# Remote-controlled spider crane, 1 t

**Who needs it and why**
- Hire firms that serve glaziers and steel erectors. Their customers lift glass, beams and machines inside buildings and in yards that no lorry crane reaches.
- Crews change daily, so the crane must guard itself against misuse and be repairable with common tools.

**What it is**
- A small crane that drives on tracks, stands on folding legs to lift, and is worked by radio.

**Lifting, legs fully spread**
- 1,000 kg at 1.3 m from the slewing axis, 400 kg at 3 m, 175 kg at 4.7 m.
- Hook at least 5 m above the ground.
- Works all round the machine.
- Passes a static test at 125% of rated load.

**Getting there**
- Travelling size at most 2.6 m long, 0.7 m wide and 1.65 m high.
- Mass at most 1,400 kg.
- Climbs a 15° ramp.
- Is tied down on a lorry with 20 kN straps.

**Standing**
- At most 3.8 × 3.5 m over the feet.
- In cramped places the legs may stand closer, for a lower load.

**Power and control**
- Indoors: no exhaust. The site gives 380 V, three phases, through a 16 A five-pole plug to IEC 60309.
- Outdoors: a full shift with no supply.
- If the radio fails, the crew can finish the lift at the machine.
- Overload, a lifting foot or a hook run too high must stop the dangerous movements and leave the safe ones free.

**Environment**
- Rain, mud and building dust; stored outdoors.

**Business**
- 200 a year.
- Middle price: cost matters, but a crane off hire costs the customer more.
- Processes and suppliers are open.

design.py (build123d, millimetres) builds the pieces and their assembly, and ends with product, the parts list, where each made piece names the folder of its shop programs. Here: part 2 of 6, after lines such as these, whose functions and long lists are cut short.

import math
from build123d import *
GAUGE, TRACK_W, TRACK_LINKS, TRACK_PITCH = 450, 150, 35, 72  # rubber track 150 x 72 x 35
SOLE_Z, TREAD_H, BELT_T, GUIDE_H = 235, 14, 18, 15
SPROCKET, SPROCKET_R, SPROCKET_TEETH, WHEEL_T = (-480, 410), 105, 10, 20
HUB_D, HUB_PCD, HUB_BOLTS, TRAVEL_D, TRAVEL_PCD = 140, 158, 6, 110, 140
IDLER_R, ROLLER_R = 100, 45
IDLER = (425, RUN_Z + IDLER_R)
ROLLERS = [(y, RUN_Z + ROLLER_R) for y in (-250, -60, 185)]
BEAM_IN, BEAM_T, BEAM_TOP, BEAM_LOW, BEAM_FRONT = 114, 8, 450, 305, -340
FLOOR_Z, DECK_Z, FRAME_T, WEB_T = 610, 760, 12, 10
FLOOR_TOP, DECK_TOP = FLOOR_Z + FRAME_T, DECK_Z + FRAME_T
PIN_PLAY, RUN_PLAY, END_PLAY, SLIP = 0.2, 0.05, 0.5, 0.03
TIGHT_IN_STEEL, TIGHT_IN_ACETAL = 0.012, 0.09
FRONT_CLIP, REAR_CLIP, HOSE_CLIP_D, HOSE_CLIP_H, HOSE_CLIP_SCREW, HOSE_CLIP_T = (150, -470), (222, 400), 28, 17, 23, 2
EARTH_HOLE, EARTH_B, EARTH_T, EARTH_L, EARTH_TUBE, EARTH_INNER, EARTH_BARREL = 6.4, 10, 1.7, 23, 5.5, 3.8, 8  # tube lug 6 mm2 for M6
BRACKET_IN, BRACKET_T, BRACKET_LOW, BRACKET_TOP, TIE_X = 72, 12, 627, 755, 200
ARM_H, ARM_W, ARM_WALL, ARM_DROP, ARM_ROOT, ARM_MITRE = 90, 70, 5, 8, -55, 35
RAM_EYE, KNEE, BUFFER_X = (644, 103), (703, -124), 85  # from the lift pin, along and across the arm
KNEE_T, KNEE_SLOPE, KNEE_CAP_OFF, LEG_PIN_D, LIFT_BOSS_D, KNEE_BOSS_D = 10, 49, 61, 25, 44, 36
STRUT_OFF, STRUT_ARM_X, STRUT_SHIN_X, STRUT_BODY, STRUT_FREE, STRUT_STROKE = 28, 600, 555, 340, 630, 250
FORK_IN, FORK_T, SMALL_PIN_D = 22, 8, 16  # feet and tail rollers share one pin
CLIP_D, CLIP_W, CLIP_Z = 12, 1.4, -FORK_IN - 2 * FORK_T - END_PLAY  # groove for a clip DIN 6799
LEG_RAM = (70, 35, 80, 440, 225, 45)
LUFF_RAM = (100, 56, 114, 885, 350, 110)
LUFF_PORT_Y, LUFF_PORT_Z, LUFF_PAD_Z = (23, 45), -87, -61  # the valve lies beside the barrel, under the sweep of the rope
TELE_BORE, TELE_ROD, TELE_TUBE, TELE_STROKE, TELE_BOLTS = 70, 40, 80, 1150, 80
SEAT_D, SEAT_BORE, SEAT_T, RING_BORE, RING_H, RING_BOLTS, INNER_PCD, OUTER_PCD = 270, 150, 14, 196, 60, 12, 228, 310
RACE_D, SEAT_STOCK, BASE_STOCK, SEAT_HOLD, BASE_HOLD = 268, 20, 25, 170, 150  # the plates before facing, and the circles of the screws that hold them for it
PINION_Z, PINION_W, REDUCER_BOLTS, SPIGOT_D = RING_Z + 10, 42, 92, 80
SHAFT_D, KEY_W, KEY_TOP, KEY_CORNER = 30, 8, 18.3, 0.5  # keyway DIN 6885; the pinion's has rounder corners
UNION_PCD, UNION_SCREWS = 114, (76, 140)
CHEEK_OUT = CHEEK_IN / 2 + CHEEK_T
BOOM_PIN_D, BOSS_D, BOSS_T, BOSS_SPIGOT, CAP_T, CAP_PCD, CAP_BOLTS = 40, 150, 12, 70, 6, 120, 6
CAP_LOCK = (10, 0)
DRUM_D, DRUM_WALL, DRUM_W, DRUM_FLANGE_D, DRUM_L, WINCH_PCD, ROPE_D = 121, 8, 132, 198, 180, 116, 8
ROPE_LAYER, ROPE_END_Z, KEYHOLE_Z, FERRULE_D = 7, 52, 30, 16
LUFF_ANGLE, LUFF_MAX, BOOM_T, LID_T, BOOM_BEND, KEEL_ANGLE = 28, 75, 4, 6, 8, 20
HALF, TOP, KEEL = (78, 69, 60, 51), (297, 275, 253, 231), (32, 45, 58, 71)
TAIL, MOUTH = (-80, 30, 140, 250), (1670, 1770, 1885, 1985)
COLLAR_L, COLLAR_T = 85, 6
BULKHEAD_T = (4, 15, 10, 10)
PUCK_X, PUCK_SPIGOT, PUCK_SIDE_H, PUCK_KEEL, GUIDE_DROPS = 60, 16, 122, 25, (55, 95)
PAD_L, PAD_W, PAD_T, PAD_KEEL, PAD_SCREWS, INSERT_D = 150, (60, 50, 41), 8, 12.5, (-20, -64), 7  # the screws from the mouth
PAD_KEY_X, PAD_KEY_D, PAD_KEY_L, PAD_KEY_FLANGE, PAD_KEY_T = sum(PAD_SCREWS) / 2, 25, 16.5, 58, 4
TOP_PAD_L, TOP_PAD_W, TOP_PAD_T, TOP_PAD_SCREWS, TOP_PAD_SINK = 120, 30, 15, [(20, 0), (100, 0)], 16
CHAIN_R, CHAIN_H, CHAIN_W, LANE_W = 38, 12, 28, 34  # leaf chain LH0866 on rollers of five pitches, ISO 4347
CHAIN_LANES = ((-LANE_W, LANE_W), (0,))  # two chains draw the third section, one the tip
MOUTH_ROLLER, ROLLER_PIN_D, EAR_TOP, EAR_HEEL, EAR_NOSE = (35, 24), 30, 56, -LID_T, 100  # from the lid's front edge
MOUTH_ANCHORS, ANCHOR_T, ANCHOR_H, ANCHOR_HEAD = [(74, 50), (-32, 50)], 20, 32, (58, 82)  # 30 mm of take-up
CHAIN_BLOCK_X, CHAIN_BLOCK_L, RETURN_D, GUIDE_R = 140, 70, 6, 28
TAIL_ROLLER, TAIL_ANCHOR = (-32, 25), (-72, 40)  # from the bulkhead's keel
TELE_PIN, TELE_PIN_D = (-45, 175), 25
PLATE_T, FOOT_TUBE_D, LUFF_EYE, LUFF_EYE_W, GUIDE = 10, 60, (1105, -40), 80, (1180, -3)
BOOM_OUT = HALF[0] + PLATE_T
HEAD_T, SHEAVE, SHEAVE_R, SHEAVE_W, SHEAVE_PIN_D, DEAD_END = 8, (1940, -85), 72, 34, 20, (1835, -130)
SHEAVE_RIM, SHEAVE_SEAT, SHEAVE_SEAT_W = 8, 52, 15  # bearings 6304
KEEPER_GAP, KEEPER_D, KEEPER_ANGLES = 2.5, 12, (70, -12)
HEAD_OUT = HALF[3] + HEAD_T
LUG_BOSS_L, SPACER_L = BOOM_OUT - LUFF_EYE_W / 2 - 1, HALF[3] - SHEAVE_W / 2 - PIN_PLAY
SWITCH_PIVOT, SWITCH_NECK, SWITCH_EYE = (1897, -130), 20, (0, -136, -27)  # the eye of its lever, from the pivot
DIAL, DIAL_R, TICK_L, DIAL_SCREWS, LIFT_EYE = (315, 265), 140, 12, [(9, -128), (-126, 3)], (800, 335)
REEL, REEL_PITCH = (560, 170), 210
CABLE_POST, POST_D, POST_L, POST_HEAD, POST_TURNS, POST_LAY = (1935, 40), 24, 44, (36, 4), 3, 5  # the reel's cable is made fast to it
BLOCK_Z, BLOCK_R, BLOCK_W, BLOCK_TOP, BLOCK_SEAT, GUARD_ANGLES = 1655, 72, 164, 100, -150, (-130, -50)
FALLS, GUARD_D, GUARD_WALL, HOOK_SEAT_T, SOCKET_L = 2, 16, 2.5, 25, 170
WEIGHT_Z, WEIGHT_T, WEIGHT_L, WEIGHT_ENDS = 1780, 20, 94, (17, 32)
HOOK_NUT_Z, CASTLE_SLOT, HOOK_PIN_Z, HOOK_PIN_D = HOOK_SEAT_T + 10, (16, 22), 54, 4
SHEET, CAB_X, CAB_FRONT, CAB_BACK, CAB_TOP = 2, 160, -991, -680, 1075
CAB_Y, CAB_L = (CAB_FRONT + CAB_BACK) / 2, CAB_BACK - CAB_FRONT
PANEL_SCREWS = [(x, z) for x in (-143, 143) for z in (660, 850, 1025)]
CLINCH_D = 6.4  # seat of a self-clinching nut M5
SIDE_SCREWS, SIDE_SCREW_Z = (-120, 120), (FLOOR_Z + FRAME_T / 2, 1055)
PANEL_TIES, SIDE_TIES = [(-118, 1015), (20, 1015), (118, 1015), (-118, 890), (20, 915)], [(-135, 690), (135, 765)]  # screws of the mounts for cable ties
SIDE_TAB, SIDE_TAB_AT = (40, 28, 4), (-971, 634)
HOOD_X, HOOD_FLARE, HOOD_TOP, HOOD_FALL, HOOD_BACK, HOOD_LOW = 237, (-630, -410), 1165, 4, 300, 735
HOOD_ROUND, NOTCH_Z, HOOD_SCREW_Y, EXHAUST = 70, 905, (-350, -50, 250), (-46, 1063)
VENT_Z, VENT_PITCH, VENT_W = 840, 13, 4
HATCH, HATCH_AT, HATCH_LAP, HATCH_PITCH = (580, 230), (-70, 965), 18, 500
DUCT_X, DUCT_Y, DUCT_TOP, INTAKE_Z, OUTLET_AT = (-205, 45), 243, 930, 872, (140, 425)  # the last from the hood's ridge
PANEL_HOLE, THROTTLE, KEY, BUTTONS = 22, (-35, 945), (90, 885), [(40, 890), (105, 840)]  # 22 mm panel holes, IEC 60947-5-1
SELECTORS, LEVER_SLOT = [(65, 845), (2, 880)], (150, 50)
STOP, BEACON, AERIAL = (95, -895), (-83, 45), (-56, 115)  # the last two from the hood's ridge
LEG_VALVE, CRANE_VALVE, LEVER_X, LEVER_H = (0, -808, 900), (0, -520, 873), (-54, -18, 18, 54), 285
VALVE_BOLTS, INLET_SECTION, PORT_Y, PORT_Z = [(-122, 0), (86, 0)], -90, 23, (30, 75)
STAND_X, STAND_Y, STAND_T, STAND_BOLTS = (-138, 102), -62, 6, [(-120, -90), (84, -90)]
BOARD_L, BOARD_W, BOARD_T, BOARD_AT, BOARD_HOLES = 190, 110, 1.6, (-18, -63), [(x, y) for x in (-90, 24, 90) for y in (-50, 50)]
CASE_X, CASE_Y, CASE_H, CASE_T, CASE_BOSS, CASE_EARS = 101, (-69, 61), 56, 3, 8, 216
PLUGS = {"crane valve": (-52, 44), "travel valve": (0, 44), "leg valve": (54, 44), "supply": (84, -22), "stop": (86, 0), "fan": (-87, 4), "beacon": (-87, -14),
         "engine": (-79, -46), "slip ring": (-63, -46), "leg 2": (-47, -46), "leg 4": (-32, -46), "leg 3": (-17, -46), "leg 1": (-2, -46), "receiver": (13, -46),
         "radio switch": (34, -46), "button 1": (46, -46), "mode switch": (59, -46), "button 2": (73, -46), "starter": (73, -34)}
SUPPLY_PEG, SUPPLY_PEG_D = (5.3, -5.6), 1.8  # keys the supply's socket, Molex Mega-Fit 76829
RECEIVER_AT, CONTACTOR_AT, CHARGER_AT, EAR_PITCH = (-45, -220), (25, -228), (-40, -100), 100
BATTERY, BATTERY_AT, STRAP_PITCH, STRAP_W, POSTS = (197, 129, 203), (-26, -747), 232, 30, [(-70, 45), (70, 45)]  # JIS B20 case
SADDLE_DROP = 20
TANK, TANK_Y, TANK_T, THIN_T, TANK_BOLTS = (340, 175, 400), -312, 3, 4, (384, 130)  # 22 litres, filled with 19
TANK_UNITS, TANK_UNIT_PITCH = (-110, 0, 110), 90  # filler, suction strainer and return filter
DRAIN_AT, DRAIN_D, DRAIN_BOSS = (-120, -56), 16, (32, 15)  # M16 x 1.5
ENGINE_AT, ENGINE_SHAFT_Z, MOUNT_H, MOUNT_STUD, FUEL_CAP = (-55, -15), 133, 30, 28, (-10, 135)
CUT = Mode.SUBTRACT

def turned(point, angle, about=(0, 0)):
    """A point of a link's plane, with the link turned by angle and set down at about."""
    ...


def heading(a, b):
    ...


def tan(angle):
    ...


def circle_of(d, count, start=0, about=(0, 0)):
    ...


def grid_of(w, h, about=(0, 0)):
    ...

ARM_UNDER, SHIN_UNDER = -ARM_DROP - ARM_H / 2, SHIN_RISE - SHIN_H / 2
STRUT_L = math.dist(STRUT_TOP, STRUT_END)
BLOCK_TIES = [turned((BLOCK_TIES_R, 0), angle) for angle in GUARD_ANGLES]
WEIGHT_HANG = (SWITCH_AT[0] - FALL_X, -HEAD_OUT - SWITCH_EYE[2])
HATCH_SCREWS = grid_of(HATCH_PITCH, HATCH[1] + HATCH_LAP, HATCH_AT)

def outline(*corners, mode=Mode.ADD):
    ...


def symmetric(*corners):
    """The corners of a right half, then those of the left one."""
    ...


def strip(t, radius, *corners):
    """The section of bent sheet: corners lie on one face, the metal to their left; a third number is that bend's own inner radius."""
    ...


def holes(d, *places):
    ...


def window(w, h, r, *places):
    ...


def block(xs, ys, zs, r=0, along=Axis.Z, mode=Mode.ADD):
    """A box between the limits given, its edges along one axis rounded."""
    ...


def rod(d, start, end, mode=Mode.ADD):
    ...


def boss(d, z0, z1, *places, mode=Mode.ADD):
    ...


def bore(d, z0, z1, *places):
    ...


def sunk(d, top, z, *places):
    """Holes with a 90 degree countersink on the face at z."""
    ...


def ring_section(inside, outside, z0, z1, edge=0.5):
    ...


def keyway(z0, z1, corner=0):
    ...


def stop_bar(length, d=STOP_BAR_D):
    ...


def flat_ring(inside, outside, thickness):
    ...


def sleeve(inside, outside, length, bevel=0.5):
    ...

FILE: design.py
def make_pin_boss():
    inner, spigot = BOOM_OUT + 1 - CHEEK_OUT, (BOSS_SPIGOT - PIN_PLAY) / 2
    with BuildPart() as pad:
        with BuildSketch(Plane.XZ):
            outline((BOOM_PIN_D / 2, inner, -1), (spigot, inner, -1), (spigot, 0), (BOSS_D / 2, 0), (BOSS_D / 2, BOSS_T, -1), (BOOM_PIN_D / 2, BOSS_T, -1))
        revolve(axis=Axis.Z)
        bore(8, 0, BOSS_T, *circle_of(CAP_PCD, CAP_BOLTS))  # M8
    return pad.part


def pin_cap(locks):
    with BuildPart() as cap:
        with BuildSketch():
            Circle(BOSS_D / 2 - 2)
            holes(9, *circle_of(CAP_PCD, CAP_BOLTS))
            if locks:
                holes(11, CAP_LOCK)
        extrude(amount=CAP_T)
    return cap.part


def make_pin_cap():
    return pin_cap(False)


def make_lock_cap():
    return pin_cap(True)


def make_union_plate():  # turns the union's rotor with the column
    with BuildPart() as plate:
        with BuildSketch():
            Circle(81)
            holes(61, (0, 0))
            holes(6.6, *[p for pcd in UNION_SCREWS for p in circle_of(pcd, 2)])
        extrude(amount=THIN_T)
    return plate.part


def make_drum_barrel():
    with BuildPart() as barrel:
        with BuildSketch():
            Circle(DRUM_D / 2)
            holes(DRUM_D - 2 * DRUM_WALL, (0, 0))
        extrude(amount=DRUM_W / 2, both=True)
        with BuildSketch(Plane.XZ):  # keyhole: the rope's ferrule goes in from outside and seats behind the slot
            SlotCenterPoint((0, (KEYHOLE_Z + ROPE_END_Z) / 2), (0, ROPE_END_Z), ROPE_D + 2)
            with Locations((0, KEYHOLE_Z)):
                Circle(FERRULE_D / 2 + 1)
        extrude(amount=DRUM_D, mode=CUT)
    return barrel.part


def make_drum_flange():
    hub, spigot = (DRUM_L - DRUM_W) / 2, DRUM_D / 2 - DRUM_WALL - PIN_PLAY
    with BuildPart() as flange:
        with BuildSketch(Plane.XZ):
            outline((SHAFT_D / 2, -5, -0.5), (spigot, -5, -1), (spigot, 0), (DRUM_FLANGE_D / 2, 0, -1), (DRUM_FLANGE_D / 2, 10, -1), (24, 10), (24, hub, -4), (SHAFT_D / 2, hub, -0.5))
        revolve(axis=Axis.Z)
        keyway(-5, hub)
    return flange.part


def make_bearing_housing():  # seat for a bearing 6205
    face, seat = DRUM_L / 2 + 1 - CHEEK_OUT, (52 - TIGHT_IN_STEEL) / 2
    with BuildPart() as housing:
        with BuildSketch(Plane.XZ):
            outline((seat, face, -1), (SPIGOT_D / 2, face, -1), (SPIGOT_D / 2, 0), (68, 0), (68, BOSS_T, -1), (22, BOSS_T, -1), (22, face + 14), (seat, face + 14))
        revolve(axis=Axis.Z)
        bore(11, 0, BOSS_T, *circle_of(WINCH_PCD, 4, 45))
    return housing.part


# ======== Boom: shells lie along x, with y up and z across
def shell_corners(k, grow=0):
    half, keel = HALF[k] + grow, KEEL[k] - grow / math.cos(math.radians(KEEL_ANGLE))
    shoulder = keel + half * tan(KEEL_ANGLE)
    return [(-half, TOP[k]), (-half, shoulder), (0, keel), (half, shoulder), (half, TOP[k])]


def across(x):
    return Plane((x, 0, 0), x_dir=(0, 0, -1), z_dir=(1, 0, 0))


def on_keel(k, x, out):
    """The two places on section k's sloping faces, out from the keel; z points outward."""
    return [Pos(x, KEEL[k]) * Rot(90 - side * KEEL_ANGLE, 0, 0) * Pos(0, side * out) for side in (1, -1)]


def on_faces(x, y, half):
    """The two places on the side faces of a link; z points outward."""
    return [Pos(x, y, half), Pos(x, y, -half) * Rot(180, 0, 0)]


def pad_places(k, x=0):
    return on_keel(k, MOUTH[k] + x, PAD_KEEL + PAD_W[k] / 2)


def pad_screws(k):
    return [p for x in PAD_SCREWS for p in pad_places(k, x)]


def mouth_guides(k):
    return [p for drop in GUIDE_DROPS for p in on_faces(MOUTH[k] - COLLAR_L / 2, TOP[k] - drop, HALF[k])]


def drill(d, places, depth=BOOM_T):
    with Locations(*places):
        Cylinder(d / 2, 2 * depth + 1, mode=CUT)


def boom_shell(k):
    with BuildPart() as shell:
        with BuildSketch(across(TAIL[k])):
            strip(BOOM_T, BOOM_BEND, *shell_corners(k))
        extrude(amount=MOUTH[k] - TAIL[k])
        if k < 3:
            drill(6.6, pad_screws(k))
            drill(PAD_KEY_D, pad_places(k, PAD_KEY_X))
            drill(PUCK_SPIGOT, mouth_guides(k))
        if k:
            drill(PUCK_SPIGOT, on_keel(k, TAIL[k] + PUCK_X, PUCK_KEEL) + on_faces(TAIL[k] + PUCK_X, PUCK_SIDE_H, HALF[k]))
        else:
            drill(TELE_PIN_D + 1, on_faces(*TELE_PIN, HALF[0]))
            drill(4, [Pos(DIAL[0] + x, DIAL[1] + y, -HALF[0]) for x, y in [(0, 0), *DIAL_SCREWS]])  # M4
    return shell.part


def boom_lid(k):
    with BuildPart() as lid:
        with BuildSketch():
            Rectangle(MOUTH[k] - TAIL[k], 2 * (HALF[k] - BOOM_T), align=(Align.MIN, Align.CENTER))
            if k:
                holes(6, *[(x, side * (HALF[k] - TOP_PAD_W / 2)) for side in (-1, 1) for x, y in TOP_PAD_SCREWS])  # M6
        extrude(amount=LID_T)
    return lid.part


def boom_collar(k):
    with BuildPart() as collar:
        with BuildSketch(across(MOUTH[k] - COLLAR_L)):
            strip(COLLAR_T, BOOM_BEND + BOOM_T, *shell_corners(k, COLLAR_T))
        extrude(amount=COLLAR_L)
        drill(6.6, pad_screws(k), COLLAR_T)
        drill(PAD_KEY_D, pad_places(k, PAD_KEY_X), COLLAR_T)
        drill(6, mouth_guides(k), COLLAR_T)  # M6: these screws set the side play
    return collar.part


def boom_bulkhead(k):
    corners = shell_corners(k, -1)
    with BuildPart() as plate:
        with BuildSketch():
            outline(corners[0], *[(*c, BOOM_BEND + BOOM_T - 1) for c in corners[1:4]], corners[4])
            if k == 0:
                window(100, 70, 20, (0, TELE_PIN[1] + 65))  # way for the hoses
            else:
                holes(TELE_TUBE + (1 if k == 1 else 7), (0, TELE_PIN[1]))
            if k == 1:
                holes(10, *grid_of(TELE_BOLTS, TELE_BOLTS, (0, TELE_PIN[1])))  # M10
            if k in (1, 2):
                holes(18, (0, KEEL[k] + TAIL_ROLLER[1] + GUIDE_R))  # way for the return rope
        extrude(amount=BULKHEAD_T[k])
    return plate.part


def make_base_shell():
    return boom_shell(0)


def make_second_shell():
    return boom_shell(1)


def make_third_shell():
    return boom_shell(2)


def make_tip_shell():
    return boom_shell(3)


def make_base_lid():
    return boom_lid(0)


def make_second_lid():
    return boom_lid(1)


def make_third_lid():
    return boom_lid(2)


def make_tip_lid():
    return boom_lid(3)


def make_base_collar():
    return boom_collar(0)


def make_second_collar():
    return boom_collar(1)


def make_third_collar():
    return boom_collar(2)


def make_base_bulkhead():
    return boom_bulkhead(0)


def make_second_bulkhead():
    return boom_bulkhead(1)


def make_third_bulkhead():
    return boom_bulkhead(2)


def make_tip_bulkhead():
    return boom_bulkhead(3)


def mouth_ear(*corners, roller=True):
    """Beside a roller, the ear's heel bears on the lid's front edge."""
    with BuildPart() as ear:
        with BuildSketch():
            outline(*corners)
            if roller:
                holes(ROLLER_PIN_D, MOUTH_ROLLER)
        extrude(amount=HEAD_T)
    return ear.part


def make_base_ear():
    top = MOUTH_ANCHORS[0][1] + ANCHOR_H / 2
    return mouth_ear((-50, 0), (EAR_NOSE, 0), (EAR_NOSE, top, 5), (40, top, 30), (-50, 8), roller=False)


def make_second_ear():
    return mouth_ear((-80, 0), (0, 0), (0, EAR_HEEL), (6, EAR_HEEL), (10, 0), (EAR_NOSE, 0, 5), (EAR_NOSE, EAR_TOP, 20), (-45, EAR_TOP, 20), (-80, 8))


def make_third_ear():
    return mouth_ear((-55, 0), (0, 0), (0, EAR_HEEL), (66, EAR_HEEL, 26), (66, EAR_TOP, 30), (8, EAR_TOP, 20), (-12, 14), (-55, 8))


def make_anchor_bar():
    with BuildPart() as bar:
        with BuildSketch():
            Rectangle(2 * HALF[3], ANCHOR_H)
            holes(13, *[(z, 0) for z in CHAIN_LANES[0]])
        extrude(amount=ANCHOR_T)
    return bar.part


def make_anchor_post():  # holds the middle chain; the outer two pass over its shoulders
    with BuildPart() as post:
        with BuildSketch():
            outline(*symmetric((HALF[3], -MOUTH_ANCHORS[1][1]), (HALF[3], 0), (ANCHOR_H / 2, 0, 3), (ANCHOR_H / 2, ANCHOR_H / 2, 10)))
            holes(13, (0, 0))
        extrude(amount=ANCHOR_T)
    return post.part


def make_tail_ear():
    with BuildPart() as ear:
        with BuildSketch():
            outline((0, 8), (0, 60), (-90, 58, 15), (-90, 25, 12), (-47, 8, 15))
            holes(SMALL_PIN_D, TAIL_ROLLER, TAIL_ANCHOR)
        extrude(amount=FORK_T)
    return ear.part


def make_tail_roller():  # seat for a bush 16 x 18
    side, r, groove = (FORK_IN - 1) / 2, GUIDE_R + 2, RETURN_D + 1
    with BuildPart() as roller:
        with BuildSketch(Plane.XZ):
            outline((9, -side, -0.5), (r, -side, -3), (r, side, -3), (9, side, -0.5))
            with Locations((GUIDE_R + 10.5, 0)):
                SlotCenterToCenter(20, groove, mode=CUT)  # rope groove
        revolve(axis=Axis.Z)
    return roller.part


def make_mouth_roller():  # hardened, with a flange on each side of the chain; seat for a bush 30 x 34
    side, way, tread, seat = LANE_W / 2 - PIN_PLAY, (CHAIN_W + 1) / 2, CHAIN_R - CHAIN_H / 2, ROLLER_PIN_D / 2 + 2
    with BuildPart() as roller:
        with BuildSketch(Plane.XZ):
            outline((seat, -side, -0.5), (CHAIN_R, -side, -0.5), (CHAIN_R, -way), (tread, -way), (tread, way), (CHAIN_R, way), (CHAIN_R, side, -0.5), (seat, side, -0.5))
        revolve(axis=Axis.Z)
    return roller.part


def make_roller_spacer():  # fills a lane that has no chain
    return sleeve(ROLLER_PIN_D + 0.5, ROLLER_PIN_D + 6, LANE_W - 2 * PIN_PLAY)


def make_chain_fork():  # holds the ferrule of a return rope
    with BuildPart() as fork:
        with BuildSketch():
            outline(*symmetric((22, -6, 2), (22, 9), (8, 5), (8, 12.5), (3.3, 12.5), (3.3, 6)))
        extrude(amount=PLATE_T)
    return fork.part


def puck(d, thickness):  # the next section keeps its spigot in
    with BuildPart() as pad:
        with BuildSketch(Plane.XZ):
            spigot = (PUCK_SPIGOT + TIGHT_IN_ACETAL) / 2
            outline((0, -BOOM_T), (spigot, -BOOM_T, -0.5), (spigot, 0), (d / 2, 0), (d / 2, thickness, -1), (0, thickness))
        revolve(axis=Axis.Z)
    return pad.part


def make_top_pad():  # reaches over the web
    with BuildPart() as pad:
        with BuildSketch():
            Rectangle(TOP_PAD_L, TOP_PAD_W, align=(Align.MIN, Align.CENTER))
        extrude(amount=TOP_PAD_T)
        sunk(6.6, TOP_PAD_SINK, TOP_PAD_T, *TOP_PAD_SCREWS)
    return pad.part


def make_keel_puck():
    return puck(30, PAD_T)


def make_side_puck():
    return puck(34, HALF[0] - BOOM_T - HALF[1] - END_PLAY)


def wear_pad(k):  # carries the next section from its keel to its web
    with BuildPart() as pad:
        with BuildSketch():
            Rectangle(PAD_L, PAD_W[k], align=(Align.MAX, Align.CENTER))
            holes(INSERT_D, *[(x, 0) for x in PAD_SCREWS])
            holes(PAD_KEY_D, (PAD_KEY_X, 0))
        extrude(amount=PAD_T)
    return pad.part


def make_pad_key():  # its spigot reaches through collar and shell into the pad and takes the pad's drag off the screws
    r = (PAD_KEY_D - PIN_PLAY) / 2
    with BuildPart() as plug:
        with BuildSketch(Plane.XZ):
            outline((0, -PAD_KEY_L), (r, -PAD_KEY_L, -0.5), (r, 0), (PAD_KEY_FLANGE / 2, 0), (PAD_KEY_FLANGE / 2, PAD_KEY_T, -0.5), (0, PAD_KEY_T))
        revolve(axis=Axis.Z)
        bore(6.6, 0, PAD_KEY_T, *[(x - PAD_KEY_X, 0) for x in PAD_SCREWS])
    return plug.part


def make_base_pad():
    return wear_pad(0)


def make_second_pad():
    return wear_pad(1)


def make_third_pad():
    return wear_pad(2)


def make_heel_plate():
    with BuildPart() as plate:
        with BuildSketch():
            outline((-62, -62, 55), (45, -62, 50), (170, 75, 20), (170, 215, 15), (TAIL[0], 215, 10), (TAIL[0], 75, 50))
            holes(FOOT_TUBE_D, (0, 0))
            holes(TELE_PIN_D, TELE_PIN)
        extrude(amount=PLATE_T)
    return plate.part


def make_heel_tube():
    return sleeve(44, FOOT_TUBE_D - PIN_PLAY, 2 * BOOM_OUT)  # seats for bushes 40 x 44


def make_luff_lug():
    with BuildPart() as lug:
        with BuildSketch():
            outline((1000, 60, 20), (1045, -85, 45), (1215, -108, 30), (1300, 55, 20), (1300, 275, 15), (1000, 275, 15))
            holes(FOOT_TUBE_D, LUFF_EYE)
            holes(TELE_PIN_D, GUIDE)
        extrude(amount=PLATE_T)
    return lug.part


def make_lug_boss():
    return sleeve(BOOM_PIN_D, FOOT_TUBE_D - PIN_PLAY, LUG_BOSS_L)


def make_lug_tie():
    with BuildPart() as tie:
        with BuildSketch():
            Rectangle(60, 2 * HALF[0])
        extrude(amount=COLLAR_T)
    return tie.part


def make_rope_roller():
    return sleeve(TELE_PIN_D, 2 * GUIDE_R - ROPE_D, 2 * HALF[0] - 2)


def make_lifting_eye():
    with BuildPart() as eye:
        with BuildSketch():
            outline((-40, -85, 5), (85, -85, 5), (18, 28, 25), (-28, 28, 25))
            holes(26, (0, 0))
        extrude(amount=PLATE_T)
    return eye.part


def make_reel_pad():
    with BuildPart() as pad:
        with BuildSketch():
            RectangleRounded(REEL_PITCH + 30, 40, 5)
            holes(8, *circle_of(REEL_PITCH, 2))  # M8
        extrude(amount=FRAME_T)
    return pad.part


def make_head_cheek():
    with BuildPart() as cheek:
        with BuildSketch():
            back, front = MOUTH[2] + 12, MOUTH[3] + 12
            outline((back, TOP[3] - 4), (front, TOP[3] - 4, 10), (front, 20, 100), (2044, -130, 22), (1792, -175, 25), (1822, -40, 30), (back, 30, 20))
            holes(SHEAVE_PIN_D, SHEAVE, DEAD_END)
            holes(6, SWITCH_PIVOT)  # M6
        extrude(amount=HEAD_T)
    return cheek.part


def make_head_plate():
    with BuildPart() as plate:
        with BuildSketch():
            outline(*symmetric((HALF[3], 10), (HALF[3], TOP[3])))
        extrude(amount=COLLAR_T)
    return plate.part


def make_rope_keeper():  # keeps a slack rope in the head sheave's groove
    return stop_bar(2 * HALF[3], KEEPER_D)


def make_cable_post():  # the reel's cable is turned round it and tied, so that the reel doesn't pull on the overwind switch
    r, head, end = POST_D / 2, POST_HEAD[0] / 2, POST_L + POST_HEAD[1]
    with BuildPart() as post:
        with BuildSketch(Plane.XZ):
            outline((0, 0), (r, 0, -1), (r, POST_L), (head, POST_L, -1), (head, end, -1), (0, end))
        revolve(axis=Axis.Z)
    return post.part


def sheave(pitch_r, tight):
    side, seat, edge = SHEAVE_W / 2, (SHEAVE_SEAT - tight) / 2, pitch_r + SHEAVE_RIM
    shoulder = side - SHEAVE_SEAT_W
    with BuildPart() as wheel:
        with BuildSketch(Plane.XZ):  # seats for two bearings 6304, shut in between the shoulder and the spacers
            outline((seat, -side, -0.5), (edge, -side, -2), (edge, side, -2), (seat, side, -0.5), (seat, shoulder), (22, shoulder), (22, -shoulder), (seat, -shoulder))
            with Locations((pitch_r + 10.5, 0)):
                SlotCenterToCenter(20, ROPE_D + 1, mode=CUT)  # rope groove
        revolve(axis=Axis.Z)
    return wheel.part


def make_head_sheave():
    return sheave(SHEAVE_R, TIGHT_IN_ACETAL)


def make_block_sheave():
    return sheave(BLOCK_R, TIGHT_IN_STEEL)


def make_sheave_spacer():
    return sleeve(SHEAVE_PIN_D + 0.5, 27, SPACER_L)


def make_dial():
    with BuildPart() as dial:
        with BuildSketch():
            Circle(DIAL_R)
            outline((18, 14, 10), (-DIAL_R - 1, 14), (-DIAL_R - 1, -DIAL_R - 1), (18, -DIAL_R - 1), mode=Mode.INTERSECT)
            holes(4.1, (0, 0))
            holes(4.5, *DIAL_SCREWS)
        extrude(amount=SHEET)
        with BuildSketch():  # a tick for each five degrees of the boom
            with PolarLocations(DIAL_R - TICK_L, LUFF_MAX // 5 + 1, -90, -LUFF_MAX, endpoint=True):
                Rectangle(TICK_L, 0.2)
        extrude(amount=0.3, mode=CUT)
    return dial.part


def make_pointer():
    with BuildPart() as pointer:
        with BuildSketch():
            outline(*symmetric((0, 22 - DIAL_R), (11, -85, 20), (10, 11, 9)))
            holes(5.3, (0, 0))
        extrude(amount=3)
    return pointer.part


# ======== Hook block
def make_block_cheek():
    with BuildPart() as cheek:
        with BuildSketch():
            outline(*symmetric((38, BLOCK_SEAT - 8, 15), (BLOCK_W / 2, -72, 40), (BLOCK_W / 2, BLOCK_TOP)))
            holes(SHEAVE_PIN_D, (0, 0))
            holes(11, *BLOCK_TIES)
        extrude(amount=HEAD_T)
    return cheek.part


def make_block_top():  # lifts the overwind weight
    with BuildPart() as top:
        with BuildSketch():
            RectangleRounded(BLOCK_W + 4, 2 * HEAD_OUT + 8, 6)
            with Locations((-BLOCK_W / 2, 0), (BLOCK_W / 2, 0)):
                SlotOverall(104, 24, mode=CUT)  # the standing fall leans inward under a steep boom
        extrude(amount=HEAD_T)
    return top.part


def make_hook_seat():
    with BuildPart() as seat:
        with BuildSketch():
            Rectangle(64, 2 * HALF[3])
            holes(21, (0, 0))
        extrude(amount=HOOK_SEAT_T)
    return seat.part


def make_guard_tube():  # keeps a slack rope in its groove
    with BuildPart() as tube:
        with BuildSketch():
            Circle(GUARD_D / 2)
            holes(GUARD_D - 2 * GUARD_WALL, (0, 0))
        extrude(amount=HALF[3], both=True)
    return tube.part


def make_overwind_weight():  # its eye rides on the standing fall alone; its heel is drawn out so that it hangs level on one cord
    eye, heel = WEIGHT_ENDS
    lean = 90 + math.degrees(math.asin((heel - eye) / WEIGHT_L))
    with BuildPart() as weight:
        with BuildSketch():
            Circle(eye)
            with Locations((WEIGHT_L, 0)):
                Circle(heel)
            outline(turned((eye, 0), lean), turned((eye, 0), -lean), turned((heel, 0), -lean, (WEIGHT_L, 0)), turned((heel, 0), lean, (WEIGHT_L, 0)))
            holes(18, (0, 0))
            holes(5, (math.hypot(*WEIGHT_HANG), 0))
        extrude(amount=WEIGHT_T)
    return weight.part


# ======== Tank and stands
def make_tank_wall():  # two make the tank
    x, y = TANK[0] / 2, TANK[1] / 2
    with BuildPart() as wall:
        with BuildSketch():
            strip(TANK_T, 4, (x, TANK_T - y), (x, y), (-x, y))
        extrude(amount=TANK[2])
    return wall.part


def make_tank_floor():
    with BuildPart() as plate:
        with BuildSketch():
            RectangleRounded(TANK_BOLTS[0] + 30, TANK[1] + 6, 10)
            holes(9, *grid_of(*TANK_BOLTS))
            holes(DRAIN_D + 2, DRAIN_AT)
        extrude(amount=THIN_T)
    return plate.part


def make_drain_boss():
    return flat_ring(DRAIN_D, *DRAIN_BOSS)


def make_tank_lid():
    with BuildPart() as lid:
        with BuildSketch():
            RectangleRounded(TANK[0] + 6, TANK[1] + 6, 4)
            holes(62, *[(x, 0) for x in TANK_UNITS])
            holes(6, *[(x, i * TANK_UNIT_PITCH / 2) for x in TANK_UNITS for i in (-1, 1)])  # M6, above the oil; their screws go in with sealant
        extrude(amount=COLLAR_T)
    return lid.part


def valve_stand(height, tapped=()):
    with BuildPart() as stand:
        with BuildSketch(Plane.YZ.offset(STAND_X[0])):
            strip(STAND_T, 9, (18, 0), (STAND_Y, 0), (STAND_Y, STAND_T - height), (STAND_Y - 50, STAND_T - height))
        extrude(amount=STAND_X[1] - STAND_X[0])
        bore(9, -STAND_T, 0, *VALVE_BOLTS)
        bore(9, -height, STAND_T - height, *STAND_BOLTS)
        for x, z in tapped:
            rod(5, (x, STAND_Y, z), (x, STAND_Y + STAND_T, z), CUT)  # M5
    return stand.part


def make_low_stand():
    return valve_stand(CRANE_VALVE[2] - DECK_TOP)


def make_high_stand():  # also carries the controller's case, the receiver, the contactor and the charger
    ears = circle_of(CASE_EARS, 2, 0, BOARD_AT) + circle_of(EAR_PITCH, 2, 0, CONTACTOR_AT) + circle_of(EAR_PITCH, 2, 0, RECEIVER_AT) + circle_of(EAR_PITCH, 2, 90, CHARGER_AT)
    return valve_stand(LEG_VALVE[2] - FLOOR_TOP, ears)


def strap_line(out=0):
    x, top, foot = BATTERY[0] / 2 + PIN_PLAY + out, BATTERY[2] + SHEET + out, STRAP_PITCH / 2 + 11
    return [(-foot, out), (-x, out), (-x, top), (x, top), (x, out), (foot, out)]


def make_battery_strap():
    with BuildPart() as strap:
        with BuildSketch(Plane.XZ):
            strip(SHEET, SHEET, *strap_line())
        extrude(amount=STRAP_W / 2, both=True)
        bore(6.6, 0, SHEET, *circle_of(STRAP_PITCH, 2))
    return strap.part


def saddle_line(out=0):
    y = BATTERY[1] / 2 + PIN_PLAY + out
    return [(-y, -SADDLE_DROP), (-y, out), (y, out), (y, -SADDLE_DROP)]


def make_battery_saddle():  # lies across under the strap, and keeps the battery from sliding out of it
    with BuildPart() as saddle:
        with BuildSketch(Plane.YZ):
            strip(SHEET, SHEET, *saddle_line())
        extrude(amount=STRAP_W / 2, both=True)
    return saddle.part


def make_controller_board():
    with BuildPart() as board:
        with BuildSketch():
            Rectangle(BOARD_L, BOARD_W)
            holes(3.2, *BOARD_HOLES)
            holes(SUPPLY_PEG_D, turned(SUPPLY_PEG, 0, PLUGS["supply"]))
        extrude(amount=BOARD_T)
    return board.part

# ======== Cabinet and hood
def make_cabinet_side():
    y, lip = CAB_L / 2, CAB_X - 28
    with BuildPart() as side:
        with BuildSketch(Plane.XY.offset(FLOOR_Z)):
            strip(SHEET, SHEET, (lip, -y), (CAB_X, -y), (CAB_X, y), (lip, y))
        extrude(amount=CAB_TOP - FLOOR_Z)
        with BuildSketch(Plane.YZ):
            with Locations(*[(i * y, FLOOR_Z) for i in (-1, 1)]):
                Rectangle(10, 28)  # the flanges clear the floor
            with Locations(*[(i * y, CAB_TOP) for i in (-1, 1)]):
                Rectangle(10, 70)  # and the lid
            with Locations((0, VENT_Z)), GridLocations(0, VENT_PITCH, 1, 19):
                SlotOverall(190, VENT_W)
            with Locations(*[(at, z) for at in SIDE_SCREWS for z in SIDE_SCREW_Z], *SIDE_TIES):
                Circle(2.75)
        extrude(amount=CAB_X, mode=CUT)
        for x, z in PANEL_SCREWS[3:]:
            rod(CLINCH_D, (x, -y, z), (x, y, z), CUT)
    return side.part


def make_side_tab():  # the mains lead's strain relief clips into its hole
    length, width, t = SIDE_TAB
    with BuildPart() as tab:
        with BuildSketch():
            outline((0, -width / 2), (0, width / 2), (-length, width / 2, 8), (-length, -width / 2, 8))
            holes(12, (width / 2 - length, 0))
        extrude(amount=t)
    return tab.part


def make_cabinet_lid():
    x, low = CAB_X - SHEET, CAB_TOP - 32
    with BuildPart() as lid:
        with BuildSketch(Plane.XZ):
            strip(SHEET, SHEET, (x, low), (x, CAB_TOP), (-x, CAB_TOP), (-x, low))
        extrude(amount=CAB_L / 2, both=True)
        with BuildSketch(Plane.XY.offset(CAB_TOP)):
            with Locations((0, LEG_VALVE[1] - CAB_Y)):
                RectangleRounded(*LEVER_SLOT, 8)
            with Locations((STOP[0], STOP[1] - CAB_Y)):
                Circle(PANEL_HOLE / 2 + 0.25)
        extrude(amount=-SHEET, mode=CUT)
        for y in SIDE_SCREWS:
            rod(CLINCH_D, (-x, y, SIDE_SCREW_Z[1]), (x, y, SIDE_SCREW_Z[1]), CUT)
    return lid.part


def make_cabinet_panel():
    with BuildPart() as panel:
        with BuildSketch():
            outline(*symmetric((CAB_X, FLOOR_Z, 3), (CAB_X, CAB_TOP, 3)))
            holes(5.5, *PANEL_SCREWS, *PANEL_TIES)
            holes(PANEL_HOLE + 0.5, THROTTLE, KEY, *BUTTONS, *SELECTORS)
        extrude(amount=SHEET)
    return panel.part


def hood_line():
    """The underside of the hood's top, (y, z) from the cabinet to the deck."""
    low, ridge, back = CAB_TOP - SHEET, HOOD_TOP - SHEET, HOOD_BACK - SHEET
    return [(CAB_BACK + 1, low), (HOOD_FLARE[0], low), (HOOD_FLARE[1], ridge), (back, ridge - (back - HOOD_FLARE[1]) * tan(HOOD_FALL), HOOD_ROUND), (back, DECK_TOP + 40)]


def hood_plan():
    return [(CAB_X, CAB_BACK + 1), (CAB_X, HOOD_FLARE[0]), (HOOD_X, HOOD_FLARE[1]), (HOOD_X, HOOD_BACK)]


def hood_vents():
    with Locations((0, 945)), GridLocations(150, VENT_PITCH, 2, 9):
        SlotOverall(130, VENT_W, mode=CUT)


def hood_side(hatch):
    line, flare = hood_line(), Vector(HOOD_X - CAB_X, HOOD_FLARE[1] - HOOD_FLARE[0])
    with BuildPart() as side:
        with BuildSketch(Plane.XY.offset(HOOD_LOW)):
            strip(SHEET, SHEET, *hood_plan())
        extrude(amount=HOOD_TOP - HOOD_LOW)
        with BuildSketch(Plane.YZ):
            outline(*line[:4], (line[4][0], HOOD_LOW), (line[0][0], HOOD_LOW))
            holes(5.5, *[(y, DECK_Z + FRAME_T / 2) for y in HOOD_SCREW_Y])
            if hatch:
                window(*HATCH, 15, HATCH_AT)
                holes(CLINCH_D, *HATCH_SCREWS)
            else:
                holes(60, EXHAUST)
                hood_vents()
            outline((HOOD_FLARE[1] - 20, HOOD_LOW), (HOOD_FLARE[1] + 25, HOOD_LOW), (HOOD_FLARE[1] + 25, NOTCH_Z, 10), (HOOD_FLARE[1] - 20, NOTCH_Z), mode=CUT)
        extrude(amount=HOOD_X + 1, mode=Mode.INTERSECT)
        with BuildSketch(Plane((CAB_X, HOOD_FLARE[0], 0), x_dir=flare, z_dir=(flare.Y, -flare.X, 0))):  # room for the leg's swing pin and hoses
            outline((22, HOOD_LOW), (22, DECK_TOP + 12), (75, DECK_TOP + 12), (75, NOTCH_Z, 10), (flare.length - 10, NOTCH_Z), (flare.length - 10, HOOD_LOW))
        extrude(amount=2 * SHEET, both=True, mode=CUT)
    return side.part


def make_right_hood_side():
    return hood_side(False)


def make_left_hood_side():
    right = hood_side(True)
    with BuildPart() as side:
        add(right)
        mirror(about=Plane.YZ, mode=Mode.REPLACE)
    return side.part


def make_hatch():  # comes off by hand for both dipsticks, the oil filler and the recoil starter
    with BuildPart() as hatch:
        with BuildSketch():
            with Locations(HATCH_AT):
                RectangleRounded(HATCH[0] + 2 * HATCH_LAP, HATCH[1] + 2 * HATCH_LAP, 20)
            holes(5.5, *HATCH_SCREWS)
            hood_vents()
        extrude(amount=SHEET)
    return hatch.part


def make_intake_duct():  # the engine's fan draws from the hood's back and through the floor, not from the warm air round it
    with BuildPart() as duct:
        with BuildSketch(Plane.XZ.offset(SHEET - HOOD_BACK)):
            strip(SHEET, SHEET, (DUCT_X[0], DECK_TOP + 10), (DUCT_X[0], DUCT_TOP), (DUCT_X[1], DUCT_TOP), (DUCT_X[1], DECK_TOP + 10))
        extrude(amount=HOOD_BACK - SHEET - DUCT_Y)
    return duct.part


def make_hood_top():
    line = hood_line()
    slope = Vector(0, line[2][0] - line[1][0], line[2][1] - line[1][1])
    with BuildPart() as top:
        with BuildSketch(Plane.YZ):
            strip(SHEET, SHEET, *line)
        extrude(amount=HOOD_X, both=True)
        with BuildSketch():
            outline(*symmetric(*hood_plan()))
        extrude(amount=HOOD_TOP + 1, mode=Mode.INTERSECT)
        with BuildSketch(Plane(Vector(0, *line[1]) + slope / 2, x_dir=(1, 0, 0), z_dir=(0, -slope.Z, slope.Y))):
            RectangleRounded(200, 190, 10)  # the crane levers' window
        extrude(amount=2 * SHEET, both=True, mode=CUT)
        drill(PANEL_HOLE + 0.5, [on_hood(*BEACON), on_hood(*AERIAL)])
        drill(120, [on_hood(ENGINE_AT[0] + FUEL_CAP[0], ENGINE_AT[1] + FUEL_CAP[1] - HOOD_FLARE[1])])  # a hand reaches the fuel cap
        with BuildSketch(Plane.XZ.offset(-HOOD_BACK)):  # cooling air in
            with Locations((sum(DUCT_X) / 2, INTAKE_Z)), GridLocations(118, VENT_PITCH, 2, 8):
                SlotOverall(108, 2 * VENT_W)
        extrude(amount=SHEET, mode=CUT)
        with BuildSketch(Plane(on_hood(*OUTLET_AT))):  # and out, over the silencer
            with GridLocations(0, VENT_PITCH, 1, 14):
                SlotOverall(130, VENT_W)
        extrude(amount=2 * SHEET, both=True, mode=CUT)
    return top.part


def on_hood(x, y):
    return Pos(0, *hood_line()[2]) * Rot(-HOOD_FALL, 0, 0) * Pos(x, y, SHEET)


# ======== Bought: fasteners and bearings
FLATS = {5: 8, 6: 10, 8: 13, 10: 16, 12: 18, 16: 24, 20: 30, 22: 27}
HEX_HEAD = {6: 4, 8: 5.3, 10: 6.4, 12: 7.5, 16: 10}
SUNK_HEAD = 2.24  # diameters across, ISO 10642
SHOULDER = {5: (4, 8, 9, 4), 8: (6, 11, 13, 5.5)}  # thread, its length, head, its height
CAP_HEAD = {3: (5.5, 2.5), 4: (7, 3), 5: (8.5, 4), 6: (10, 5), 8: (13, 6), 10: (16, 8), 12: (18, 10)}


def make_hex_bolt(d, length):
    with BuildPart() as bolt:
        with BuildSketch():
            RegularPolygon(FLATS[d] / 2, 6, major_radius=False)
        extrude(amount=HEX_HEAD[d])
        boss(d, -length, 0)
    return bolt.part


def make_cap_screw(d, length):
    head, socket = CAP_HEAD[d]
    with BuildPart() as screw:
        boss(head, 0, d)
        boss(d, -length, 0)
        with BuildSketch(Plane.XY.offset(d)):
            RegularPolygon(socket / 2, 6, major_radius=False)
        extrude(amount=-0.55 * d, mode=CUT)
    return screw.part


def make_button_screw(length, d=5):
    with BuildPart() as screw:
        with BuildSketch(Plane.XZ):
            outline((0, -length), (d / 2, -length), (d / 2, 0), (0.95 * d, 0), (0.95 * d, 0.55 * d, 0.48 * d), (0, 0.55 * d))
        revolve(axis=Axis.Z)
        with BuildSketch(Plane.XY.offset(0.55 * d)):
            RegularPolygon(0.3 * d, 6, major_radius=False)
        extrude(amount=-0.36 * d, mode=CUT)
    return screw.part


def make_sunk_screw(d, length):  # z = 0 is the top of its head
    head = SUNK_HEAD * d / 2
    with BuildPart() as screw:
        with BuildSketch(Plane.XZ):
            outline((0, -length), (d / 2, -length), (d / 2, d / 2 - head), (head, 0), (0, 0))
        revolve(axis=Axis.Z)
        with BuildSketch():
            RegularPolygon((d + 2) / 4, 6, major_radius=False)
        extrude(amount=-0.4 * d, mode=CUT)
    return screw.part


def make_shoulder_screw(d, shoulder):
    thread, length, head, height = SHOULDER[d]
    with BuildPart() as screw:
        boss(thread, -length, 0)
        boss(d, 0, shoulder)
        boss(head, shoulder, shoulder + height)
        with BuildSketch(Plane.XY.offset(shoulder + height)):
            RegularPolygon(d / 4, 6, major_radius=False)
        extrude(amount=-height / 2, mode=CUT)
    return screw.part


def make_nut(d, height, collar=0):
    with BuildPart() as nut:
        with BuildSketch():
            RegularPolygon(FLATS[d] / 2, 6, major_radius=False)
        extrude(amount=height)
        if collar:
            boss(0.92 * FLATS[d], height, height + collar)
        bore(d, 0, height + collar)
    return nut.part


def make_castle_nut():  # DIN 935 M20
    low, top = CASTLE_SLOT
    body = make_nut(20, low, top - low)
    with BuildPart() as nut:
        add(body)
        with BuildSketch(Plane.XY.offset(low)):
            with PolarLocations(0, 3, 30):
                Rectangle(FLATS[20], HOOK_PIN_D + 0.5)
        extrude(amount=top - low, mode=CUT)
    return nut.part


def make_thumb_screw():  # DIN 464 M5; its knurl is left out
    with BuildPart() as screw:
        with BuildSketch(Plane.XZ):
            outline((0, -10), (2.5, -10), (2.5, 0), (5, 0), (5, 7.5), (10, 7.5, -0.4), (10, 11.5, -0.4), (0, 11.5))
        revolve(axis=Axis.Z)
    return screw.part


def make_drain_plug():  # DIN 908, with its sealing ring as one
    with BuildPart() as plug:
        boss(DRAIN_D + 5, 0, 4.5)
        boss(DRAIN_D, -10.5, 0)
        with BuildSketch(Plane.XY.offset(4.5)):
            RegularPolygon(4, 6, major_radius=False)
        extrude(amount=-7.5, mode=CUT)
    return plug.part


def make_tie_mount():
    with BuildPart() as mount:
        boss(12, 0, 15)
        bore(5, 0, 10)
        block((-6, 6), (-2.5, 2.5), (11.5, 13.5), mode=CUT)
    return mount.part


def make_circlip():  # DIN 6799
    with BuildPart() as clip:
        with BuildSketch():
            Circle(11.5)
            holes(CLIP_D, (0, 0))
            outline((0, -5.2), (12, -5.2), (12, 5.2), (0, 5.2), mode=CUT)
        extrude(amount=1.3)
    return clip.part


def make_ring(inside, outside, length):  # bushes and bearing rings
    with BuildPart() as ring:
        boss(outside, 0, length)
        bore(inside, 0, length)
    return ring.part


def make_clinch_nut():  # M5
    with BuildPart() as nut:
        boss(8.7, 0, 2)
        boss(CLINCH_D, -0.9, 0)
        bore(5, -0.9, 2)
    return nut.part


def make_insert():  # M6
    with BuildPart() as insert:
        boss(INSERT_D, -6, 0)
        bore(6, -6, 0)
    return insert.part


def make_lock_pin(d, grip):  # the sprung ball near its tip is left out
    with BuildPart() as pin:
        with BuildSketch(Plane.XZ):
            r = (d - PIN_PLAY) / 2
            outline((0, -grip - 12), (r, -grip - 12, -2), (r, 0), (r + 9, 0), (r + 9, 4, -1), (6, 4), (6, 16, -1), (0, 16))
        revolve(axis=Axis.Z)
        with Locations((-19, 0, 10)):
            Torus(19, 2)  # pull ring
    return pin.part


def make_rubber_mount():
    with BuildPart() as mount:
        boss(50, 0, MOUNT_H)
        boss(10, -MOUNT_STUD, MOUNT_H + MOUNT_STUD)
    return mount.part


def make_buffer():
    with BuildPart() as buffer:
        boss(22, 0, ARM_UNDER - KNEE[1] + SHIN_UNDER)
        fillet(buffer.edges().sort_by(Axis.Z)[-1], 4)
        boss(8, -10, 0)
    return buffer.part


def make_grommet(d, grip):
    with BuildPart() as grommet:
        with BuildSketch(Plane.XZ):
            r = d / 2
            outline((r - 2.5, -grip - 2, 1), (r + 0.6, -grip - 2), (r + 0.6, -grip), (r, -grip), (r, 0), (r + 3, 0), (r + 3, 2, 1), (r - 2.5, 2, 1))
        revolve(axis=Axis.Z)
    return grommet.part


def make_hose_clip():  # band and lining as one
    with BuildPart() as clip:
        with BuildSketch(Plane.XZ):
            Rectangle(HOSE_CLIP_SCREW + 7.5, HOSE_CLIP_T, align=Align.MIN)
            with Locations((0, HOSE_CLIP_H)):
                Circle(HOSE_CLIP_H - 0.1)
                Circle(HOSE_CLIP_D / 2, mode=CUT)
        extrude(amount=7.5, both=True)
        bore(6.4, 0, HOSE_CLIP_T, (HOSE_CLIP_SCREW, 0))
    return clip.part


def make_earth_lug():
    end = EARTH_L - EARTH_B / 2
    with BuildPart() as lug:
        with BuildSketch():
            Circle(EARTH_B / 2)
            with Locations((EARTH_B / 4, 0)):
                Rectangle(EARTH_B / 2 + 0.2, EARTH_B)
            Circle(EARTH_HOLE / 2, mode=Mode.SUBTRACT)
        extrude(amount=EARTH_T)
        with BuildSketch(Plane.YZ.offset(EARTH_B / 2)):  # the flat palm opens into the tube
            with Locations((0, EARTH_T / 2)):
                RectangleRounded(EARTH_B, EARTH_T, 0.2 * EARTH_T)
        with BuildSketch(Plane.YZ.offset(end - EARTH_BARREL)):
            with Locations((0, EARTH_TUBE / 2)):
                RectangleRounded(EARTH_TUBE, EARTH_TUBE, EARTH_TUBE / 2 - 0.02)  # as good as round
        loft()
        with BuildSketch(Plane.YZ.offset(end - EARTH_BARREL)):
            with Locations((0, EARTH_TUBE / 2)):
                Circle(EARTH_TUBE / 2)
        extrude(amount=EARTH_BARREL)
        with BuildSketch(Plane.YZ.offset(end)):
            with Locations((0, EARTH_TUBE / 2)):
                Circle(EARTH_INNER / 2)
        extrude(amount=-EARTH_BARREL, mode=Mode.SUBTRACT)
        with Locations((end - EARTH_BARREL + 1.3, 0, EARTH_TUBE)):
            Cylinder(0.8, EARTH_TUBE, mode=Mode.SUBTRACT)  # to see that the wire is home
    return lug.part


def make_chain_anchor():  # z = 0 is the face of its nut
    with BuildPart() as anchor:
        boss(12, -19, ANCHOR_HEAD[0])
        block((-CHAIN_W / 2, CHAIN_W / 2), (-7, 7), ANCHOR_HEAD, 2)
    return anchor.part


def make_chain_block():  # its lacing slots and pin are left out
    with BuildPart() as anchor:
        block((-CHAIN_W / 2 - 2, CHAIN_W / 2 + 2), (0, CHAIN_BLOCK_L), (0, CHAIN_H + 2), 3)
    return anchor.part


def make_wedge_socket():  # hangs from its pin; the rope's tail is clipped below it
    with BuildPart() as socket:
        with BuildSketch():
            outline((15, 15, 14), (15, -30), (10, -95, 2), (-14, -95, 2), (-27, -45, 10), (-15, -25), (-15, 15, 14))
            holes(SHEAVE_PIN_D + 0.5, (0, 0))
        extrude(amount=SHEAVE_W / 2, both=True)
        block((-1.5 * ROPE_D, ROPE_D / 2), (-SOCKET_L, -90), (-ROPE_D / 2, ROPE_D / 2), 3, Axis.Y)
        block((-22, 12), (8 - SOCKET_L, 22 - SOCKET_L), (-13, 13), 4, Axis.Y)
    return socket.part


# ======== Bought: tracks and drives
def track_path(grow):
    """The closed line round sprocket, first roller and idler, grow outside their rims; it starts at the sprocket's nose."""
    wheels = [(SPROCKET, SPROCKET_R), (ROLLERS[0], ROLLER_R), (IDLER, IDLER_R), (SPROCKET, SPROCKET_R)]
    leaves = [heading(a, b) - math.degrees(math.acos((ra - rb) / math.dist(a, b))) for (a, ra), (b, rb) in zip(wheels, wheels[1:])]
    edges, last = [], None
    for (centre, r), start, end in zip(wheels, [180, *leaves], [*leaves, 180]):
        arc = [Vector(turned((r + grow, 0), start + (end - start) % 360 * f, centre)) for f in (0, 0.5, 1)]
        edges += [Edge.make_three_point_arc(*arc)] if last is None else [Edge.make_line(last, arc[0]), Edge.make_three_point_arc(*arc)]
        last = arc[2]
    return Wire(edges)


def make_track():
    cord = SPROCKET_TEETH * TRACK_PITCH / (2 * math.pi) - SPROCKET_R
    path = track_path(cord)
    links = lambda phase: [Plane(path @ ((k + phase) / TRACK_LINKS), x_dir=path % ((k + phase) / TRACK_LINKS)).location * Pos(0, cord) for k in range(TRACK_LINKS)]
    with BuildPart() as track:
        with BuildSketch():
            add(Face(track_path(BELT_T), [track_path(0)]))
            with Locations(*links(0.5)):  # tread bars
                outline(*symmetric((22, 5 - BELT_T), (15, -BELT_T - TREAD_H)))
        extrude(amount=TRACK_W / 2, both=True)
        for z in (-26, 14):
            with BuildSketch(Plane.XY.offset(z)):
                with Locations(*links(0.5)):  # guide lugs
                    outline(*symmetric((14, -3), (7, GUIDE_H)))
            extrude(amount=12)
        with BuildSketch():
            with Locations(*links(0)):  # windows for the sprocket's teeth
                outline(*symmetric((17, -BELT_T - 3), (17, 3)))
        extrude(amount=12, both=True, mode=CUT)
    return track.part


def make_travel_motor():
    face = -BEAM_IN / 2
    with BuildPart() as motor:
        with BuildSketch(Plane.XZ):
            outline((0, -145), (TRAVEL_D / 2, -145, -5), (TRAVEL_D / 2, face), (85, face), (85, face + 14), (45, face + 14), (45, 30), (0, 30))
        revolve(axis=Axis.Z)
        bore(10, face, face + 14, *circle_of(TRAVEL_PCD, HUB_BOLTS))
    return motor.part


def make_travel_hub():
    face, r = -WHEEL_T / 2, HUB_D / 2
    with BuildPart() as hub:
        with BuildSketch(Plane.XZ):
            outline((45.1, -42.8), (r, -42.8), (r, face - 12), (88, face - 12), (88, face), (r, face), (r, 66, -3), (r - 9, 66), (r - 9, 71, 3), (0, 71), (0, 30.2), (45.1, 30.2))
        revolve(axis=Axis.Z)
        bore(8, face - 12, face, *circle_of(HUB_PCD, HUB_BOLTS))
        boss(18, 71, 74, *circle_of(84, 2, 90))  # oil plugs
    return hub.part


def ram_eye(pin, width, side):
    """A bushed eye with its grease nipple, up or down; they are drawn as one."""
    r = pin / 2 + 14
    boss(2 * r, -width / 2, width / 2)
    rod(8, (0, 0, 0), (0, side * (r + 3), 0))
    rod(6, (0, 0, 0), (0, side * (r + 10), 0))
    bore(pin + 0.1, -width, width)


def ram_barrel(ram, pin, eye_w, side):
    """Along x from the base pin, which lies along z."""
    bore_d, rod_d, tube, closed, stroke, bare = ram
    neck, nose = pin + 17, closed - bare
    with BuildPart() as barrel:
        with BuildSketch():
            gland = neck + 65 + stroke
            outline((neck, 0), (neck, tube / 2, -5), (nose - 30, tube / 2), (nose - 30, tube / 2 + 1.5), (nose, tube / 2 + 1.5, -3), (nose, rod_d / 2 + 0.05), (gland, rod_d / 2 + 0.05), (gland, bore_d / 2), (neck + 25, bore_d / 2), (neck + 25, 0))
        revolve(axis=Axis.X)
        block((0, neck + 2), (-pin / 2 - 8, pin / 2 + 8), (-tube / 4, tube / 4))
        ram_eye(pin, eye_w, side)
    return barrel.part


def ram_rod(ram, pin, eye_w, side):
    """The rod's pin lies on the origin."""
    bore_d, rod_d, tube, closed, stroke, bare = ram
    tail = pin + 42 - closed
    with BuildPart() as plunger:
        rod(bore_d - 0.1, (tail, 0, 0), (tail + 40, 0, 0))
        rod(rod_d, (tail, 0, 0), (0, 0, 0))
        ram_eye(pin, eye_w, side)
    return plunger.part


def pipe(d, radius, *points):
    with BuildPart() as tube:
        with BuildLine() as path:
            FilletPolyline(*points, radius=radius)
        with BuildSketch(Plane(points[0], z_dir=Vector(points[1]) - Vector(points[0]))):
            Circle(d / 2)
        sweep(path=path.line)
    return tube.part


def make_leg_barrel():
    body, feed = ram_barrel(LEG_RAM, LEG_PIN_D, BRACKET_IN - 1, 1), pipe(9, 22, (95, 82, 0), (315, 82, 0), (315, 44, 0))
    with BuildPart() as barrel:
        add(body)
        block((62, 100), (36, 100), (-14, 14), 4, Axis.Y)  # port block
        rod(20, (315, 37, 0), (315, 52, 0))
        add(feed)
    return barrel.part


def make_leg_lock_valve():
    with BuildPart() as valve:
        block((55, 120), (100, 136), (-26, 26), 3)
        for z in (-12, 12):  # banjo fittings
            rod(17, (112, 136, z), (135, 168, z))
            rod(18, (142, 160, z), (100, 190, z))
    return valve.part


def make_leg_rod():
    return ram_rod(LEG_RAM, LEG_PIN_D, ARM_W - 1, 1)


def make_luff_barrel():
    body, y = ram_barrel(LUFF_RAM, BOOM_PIN_D, 2 * BOOM_OUT, -1), LUFF_PORT_Y[0]
    feeds = [pipe(10, 15, (start, y, LUFF_PAD_Z - 10), (end, y, LUFF_PAD_Z - 10), (end, y, LUFF_PAD_Z + 12)) for start, end in ((490, 230), (560, 730))]
    with BuildPart() as barrel:
        add(body)
        for feed in feeds:
            add(feed)
        block((490, 560), (10, 34), (LUFF_PAD_Z, -44))  # valve pad
    return barrel.part


def make_luff_valve():
    with BuildPart() as valve:
        block((490, 560), (10, 58), (LUFF_PAD_Z - 44, LUFF_PAD_Z), 3)
        rod(24, (560, LUFF_PORT_Y[1], LUFF_PORT_Z), (600, LUFF_PORT_Y[1], LUFF_PORT_Z))  # pressure sensor
        for y in LUFF_PORT_Y:
            rod(18, (490, y, LUFF_PORT_Z), (450, y, LUFF_PORT_Z))
    return valve.part


def make_luff_rod():
    return ram_rod(LUFF_RAM, BOOM_PIN_D, LUFF_EYE_W, -1)


def make_tele_barrel():  # x = 0 is the flange's face
    end = TELE_STROKE + 80
    with BuildPart() as barrel:
        rod(TELE_TUBE, (-22, 0, 0), (end + 20, 0, 0))
        block((-15, 0), (-52, 52), (-52, 52), 10, Axis.X)
        rod(TELE_BORE, (40, 0, 0), (end, 0, 0), CUT)
        rod(TELE_ROD + 0.1, (-22, 0, 0), (40, 0, 0), CUT)
        for y, z in grid_of(TELE_BOLTS, TELE_BOLTS):
            rod(11, (-15, y, z), (0, y, z), CUT)
    return barrel.part


def make_tele_rod():  # the oil goes in through the rod
    piston = TAIL[1] - BULKHEAD_T[1] - TELE_PIN[0] + 40
    with BuildPart() as plunger:
        rod(TELE_ROD, (0, 0, 0), (piston + TELE_STROKE, 0, 0))
        rod(TELE_BORE - 0.1, (piston + TELE_STROKE, 0, 0), (piston + TELE_STROKE + 40, 0, 0))
        Cylinder(24, 2 * HALF[1])
        block((-20, 22), (16, 88), (-30, 30), 3)  # holding valve
        bore(TELE_PIN_D + 0.1, -HALF[0], HALF[0])
    return plunger.part


def make_strut_tube():
    with BuildPart() as tube:
        rod(18, (18, 0, 0), (STRUT_BODY, 0, 0))
        Cylinder(8, 10)
        block((0, 18), (-6, 6), (-5, 5))
        rod(15, (30, 0, 0), (STRUT_BODY - 20, 0, 0), CUT)
        rod(8.1, (30, 0, 0), (STRUT_BODY, 0, 0), CUT)
        bore(8.1, -5, 5)
    return tube.part


def make_strut_rod():
    piston = STRUT_BODY - 20 - STRUT_L
    with BuildPart() as plunger:
        rod(14.9, (piston - 10, 0, 0), (piston, 0, 0))
        rod(8, (piston, 0, 0), (0, 0, 0))
        Cylinder(8, 10)
        bore(8.1, -5, 5)
    return plunger.part


def make_slew_inner_ring():
    with BuildPart() as ring:
        with BuildSketch(Plane.XZ):
            ring_section(RING_BORE, RACE_D, 0, 42, 1)
        revolve(axis=Axis.Z)
        bore(13.5, 0, 42, *circle_of(INNER_PCD, RING_BOLTS))
    return ring.part
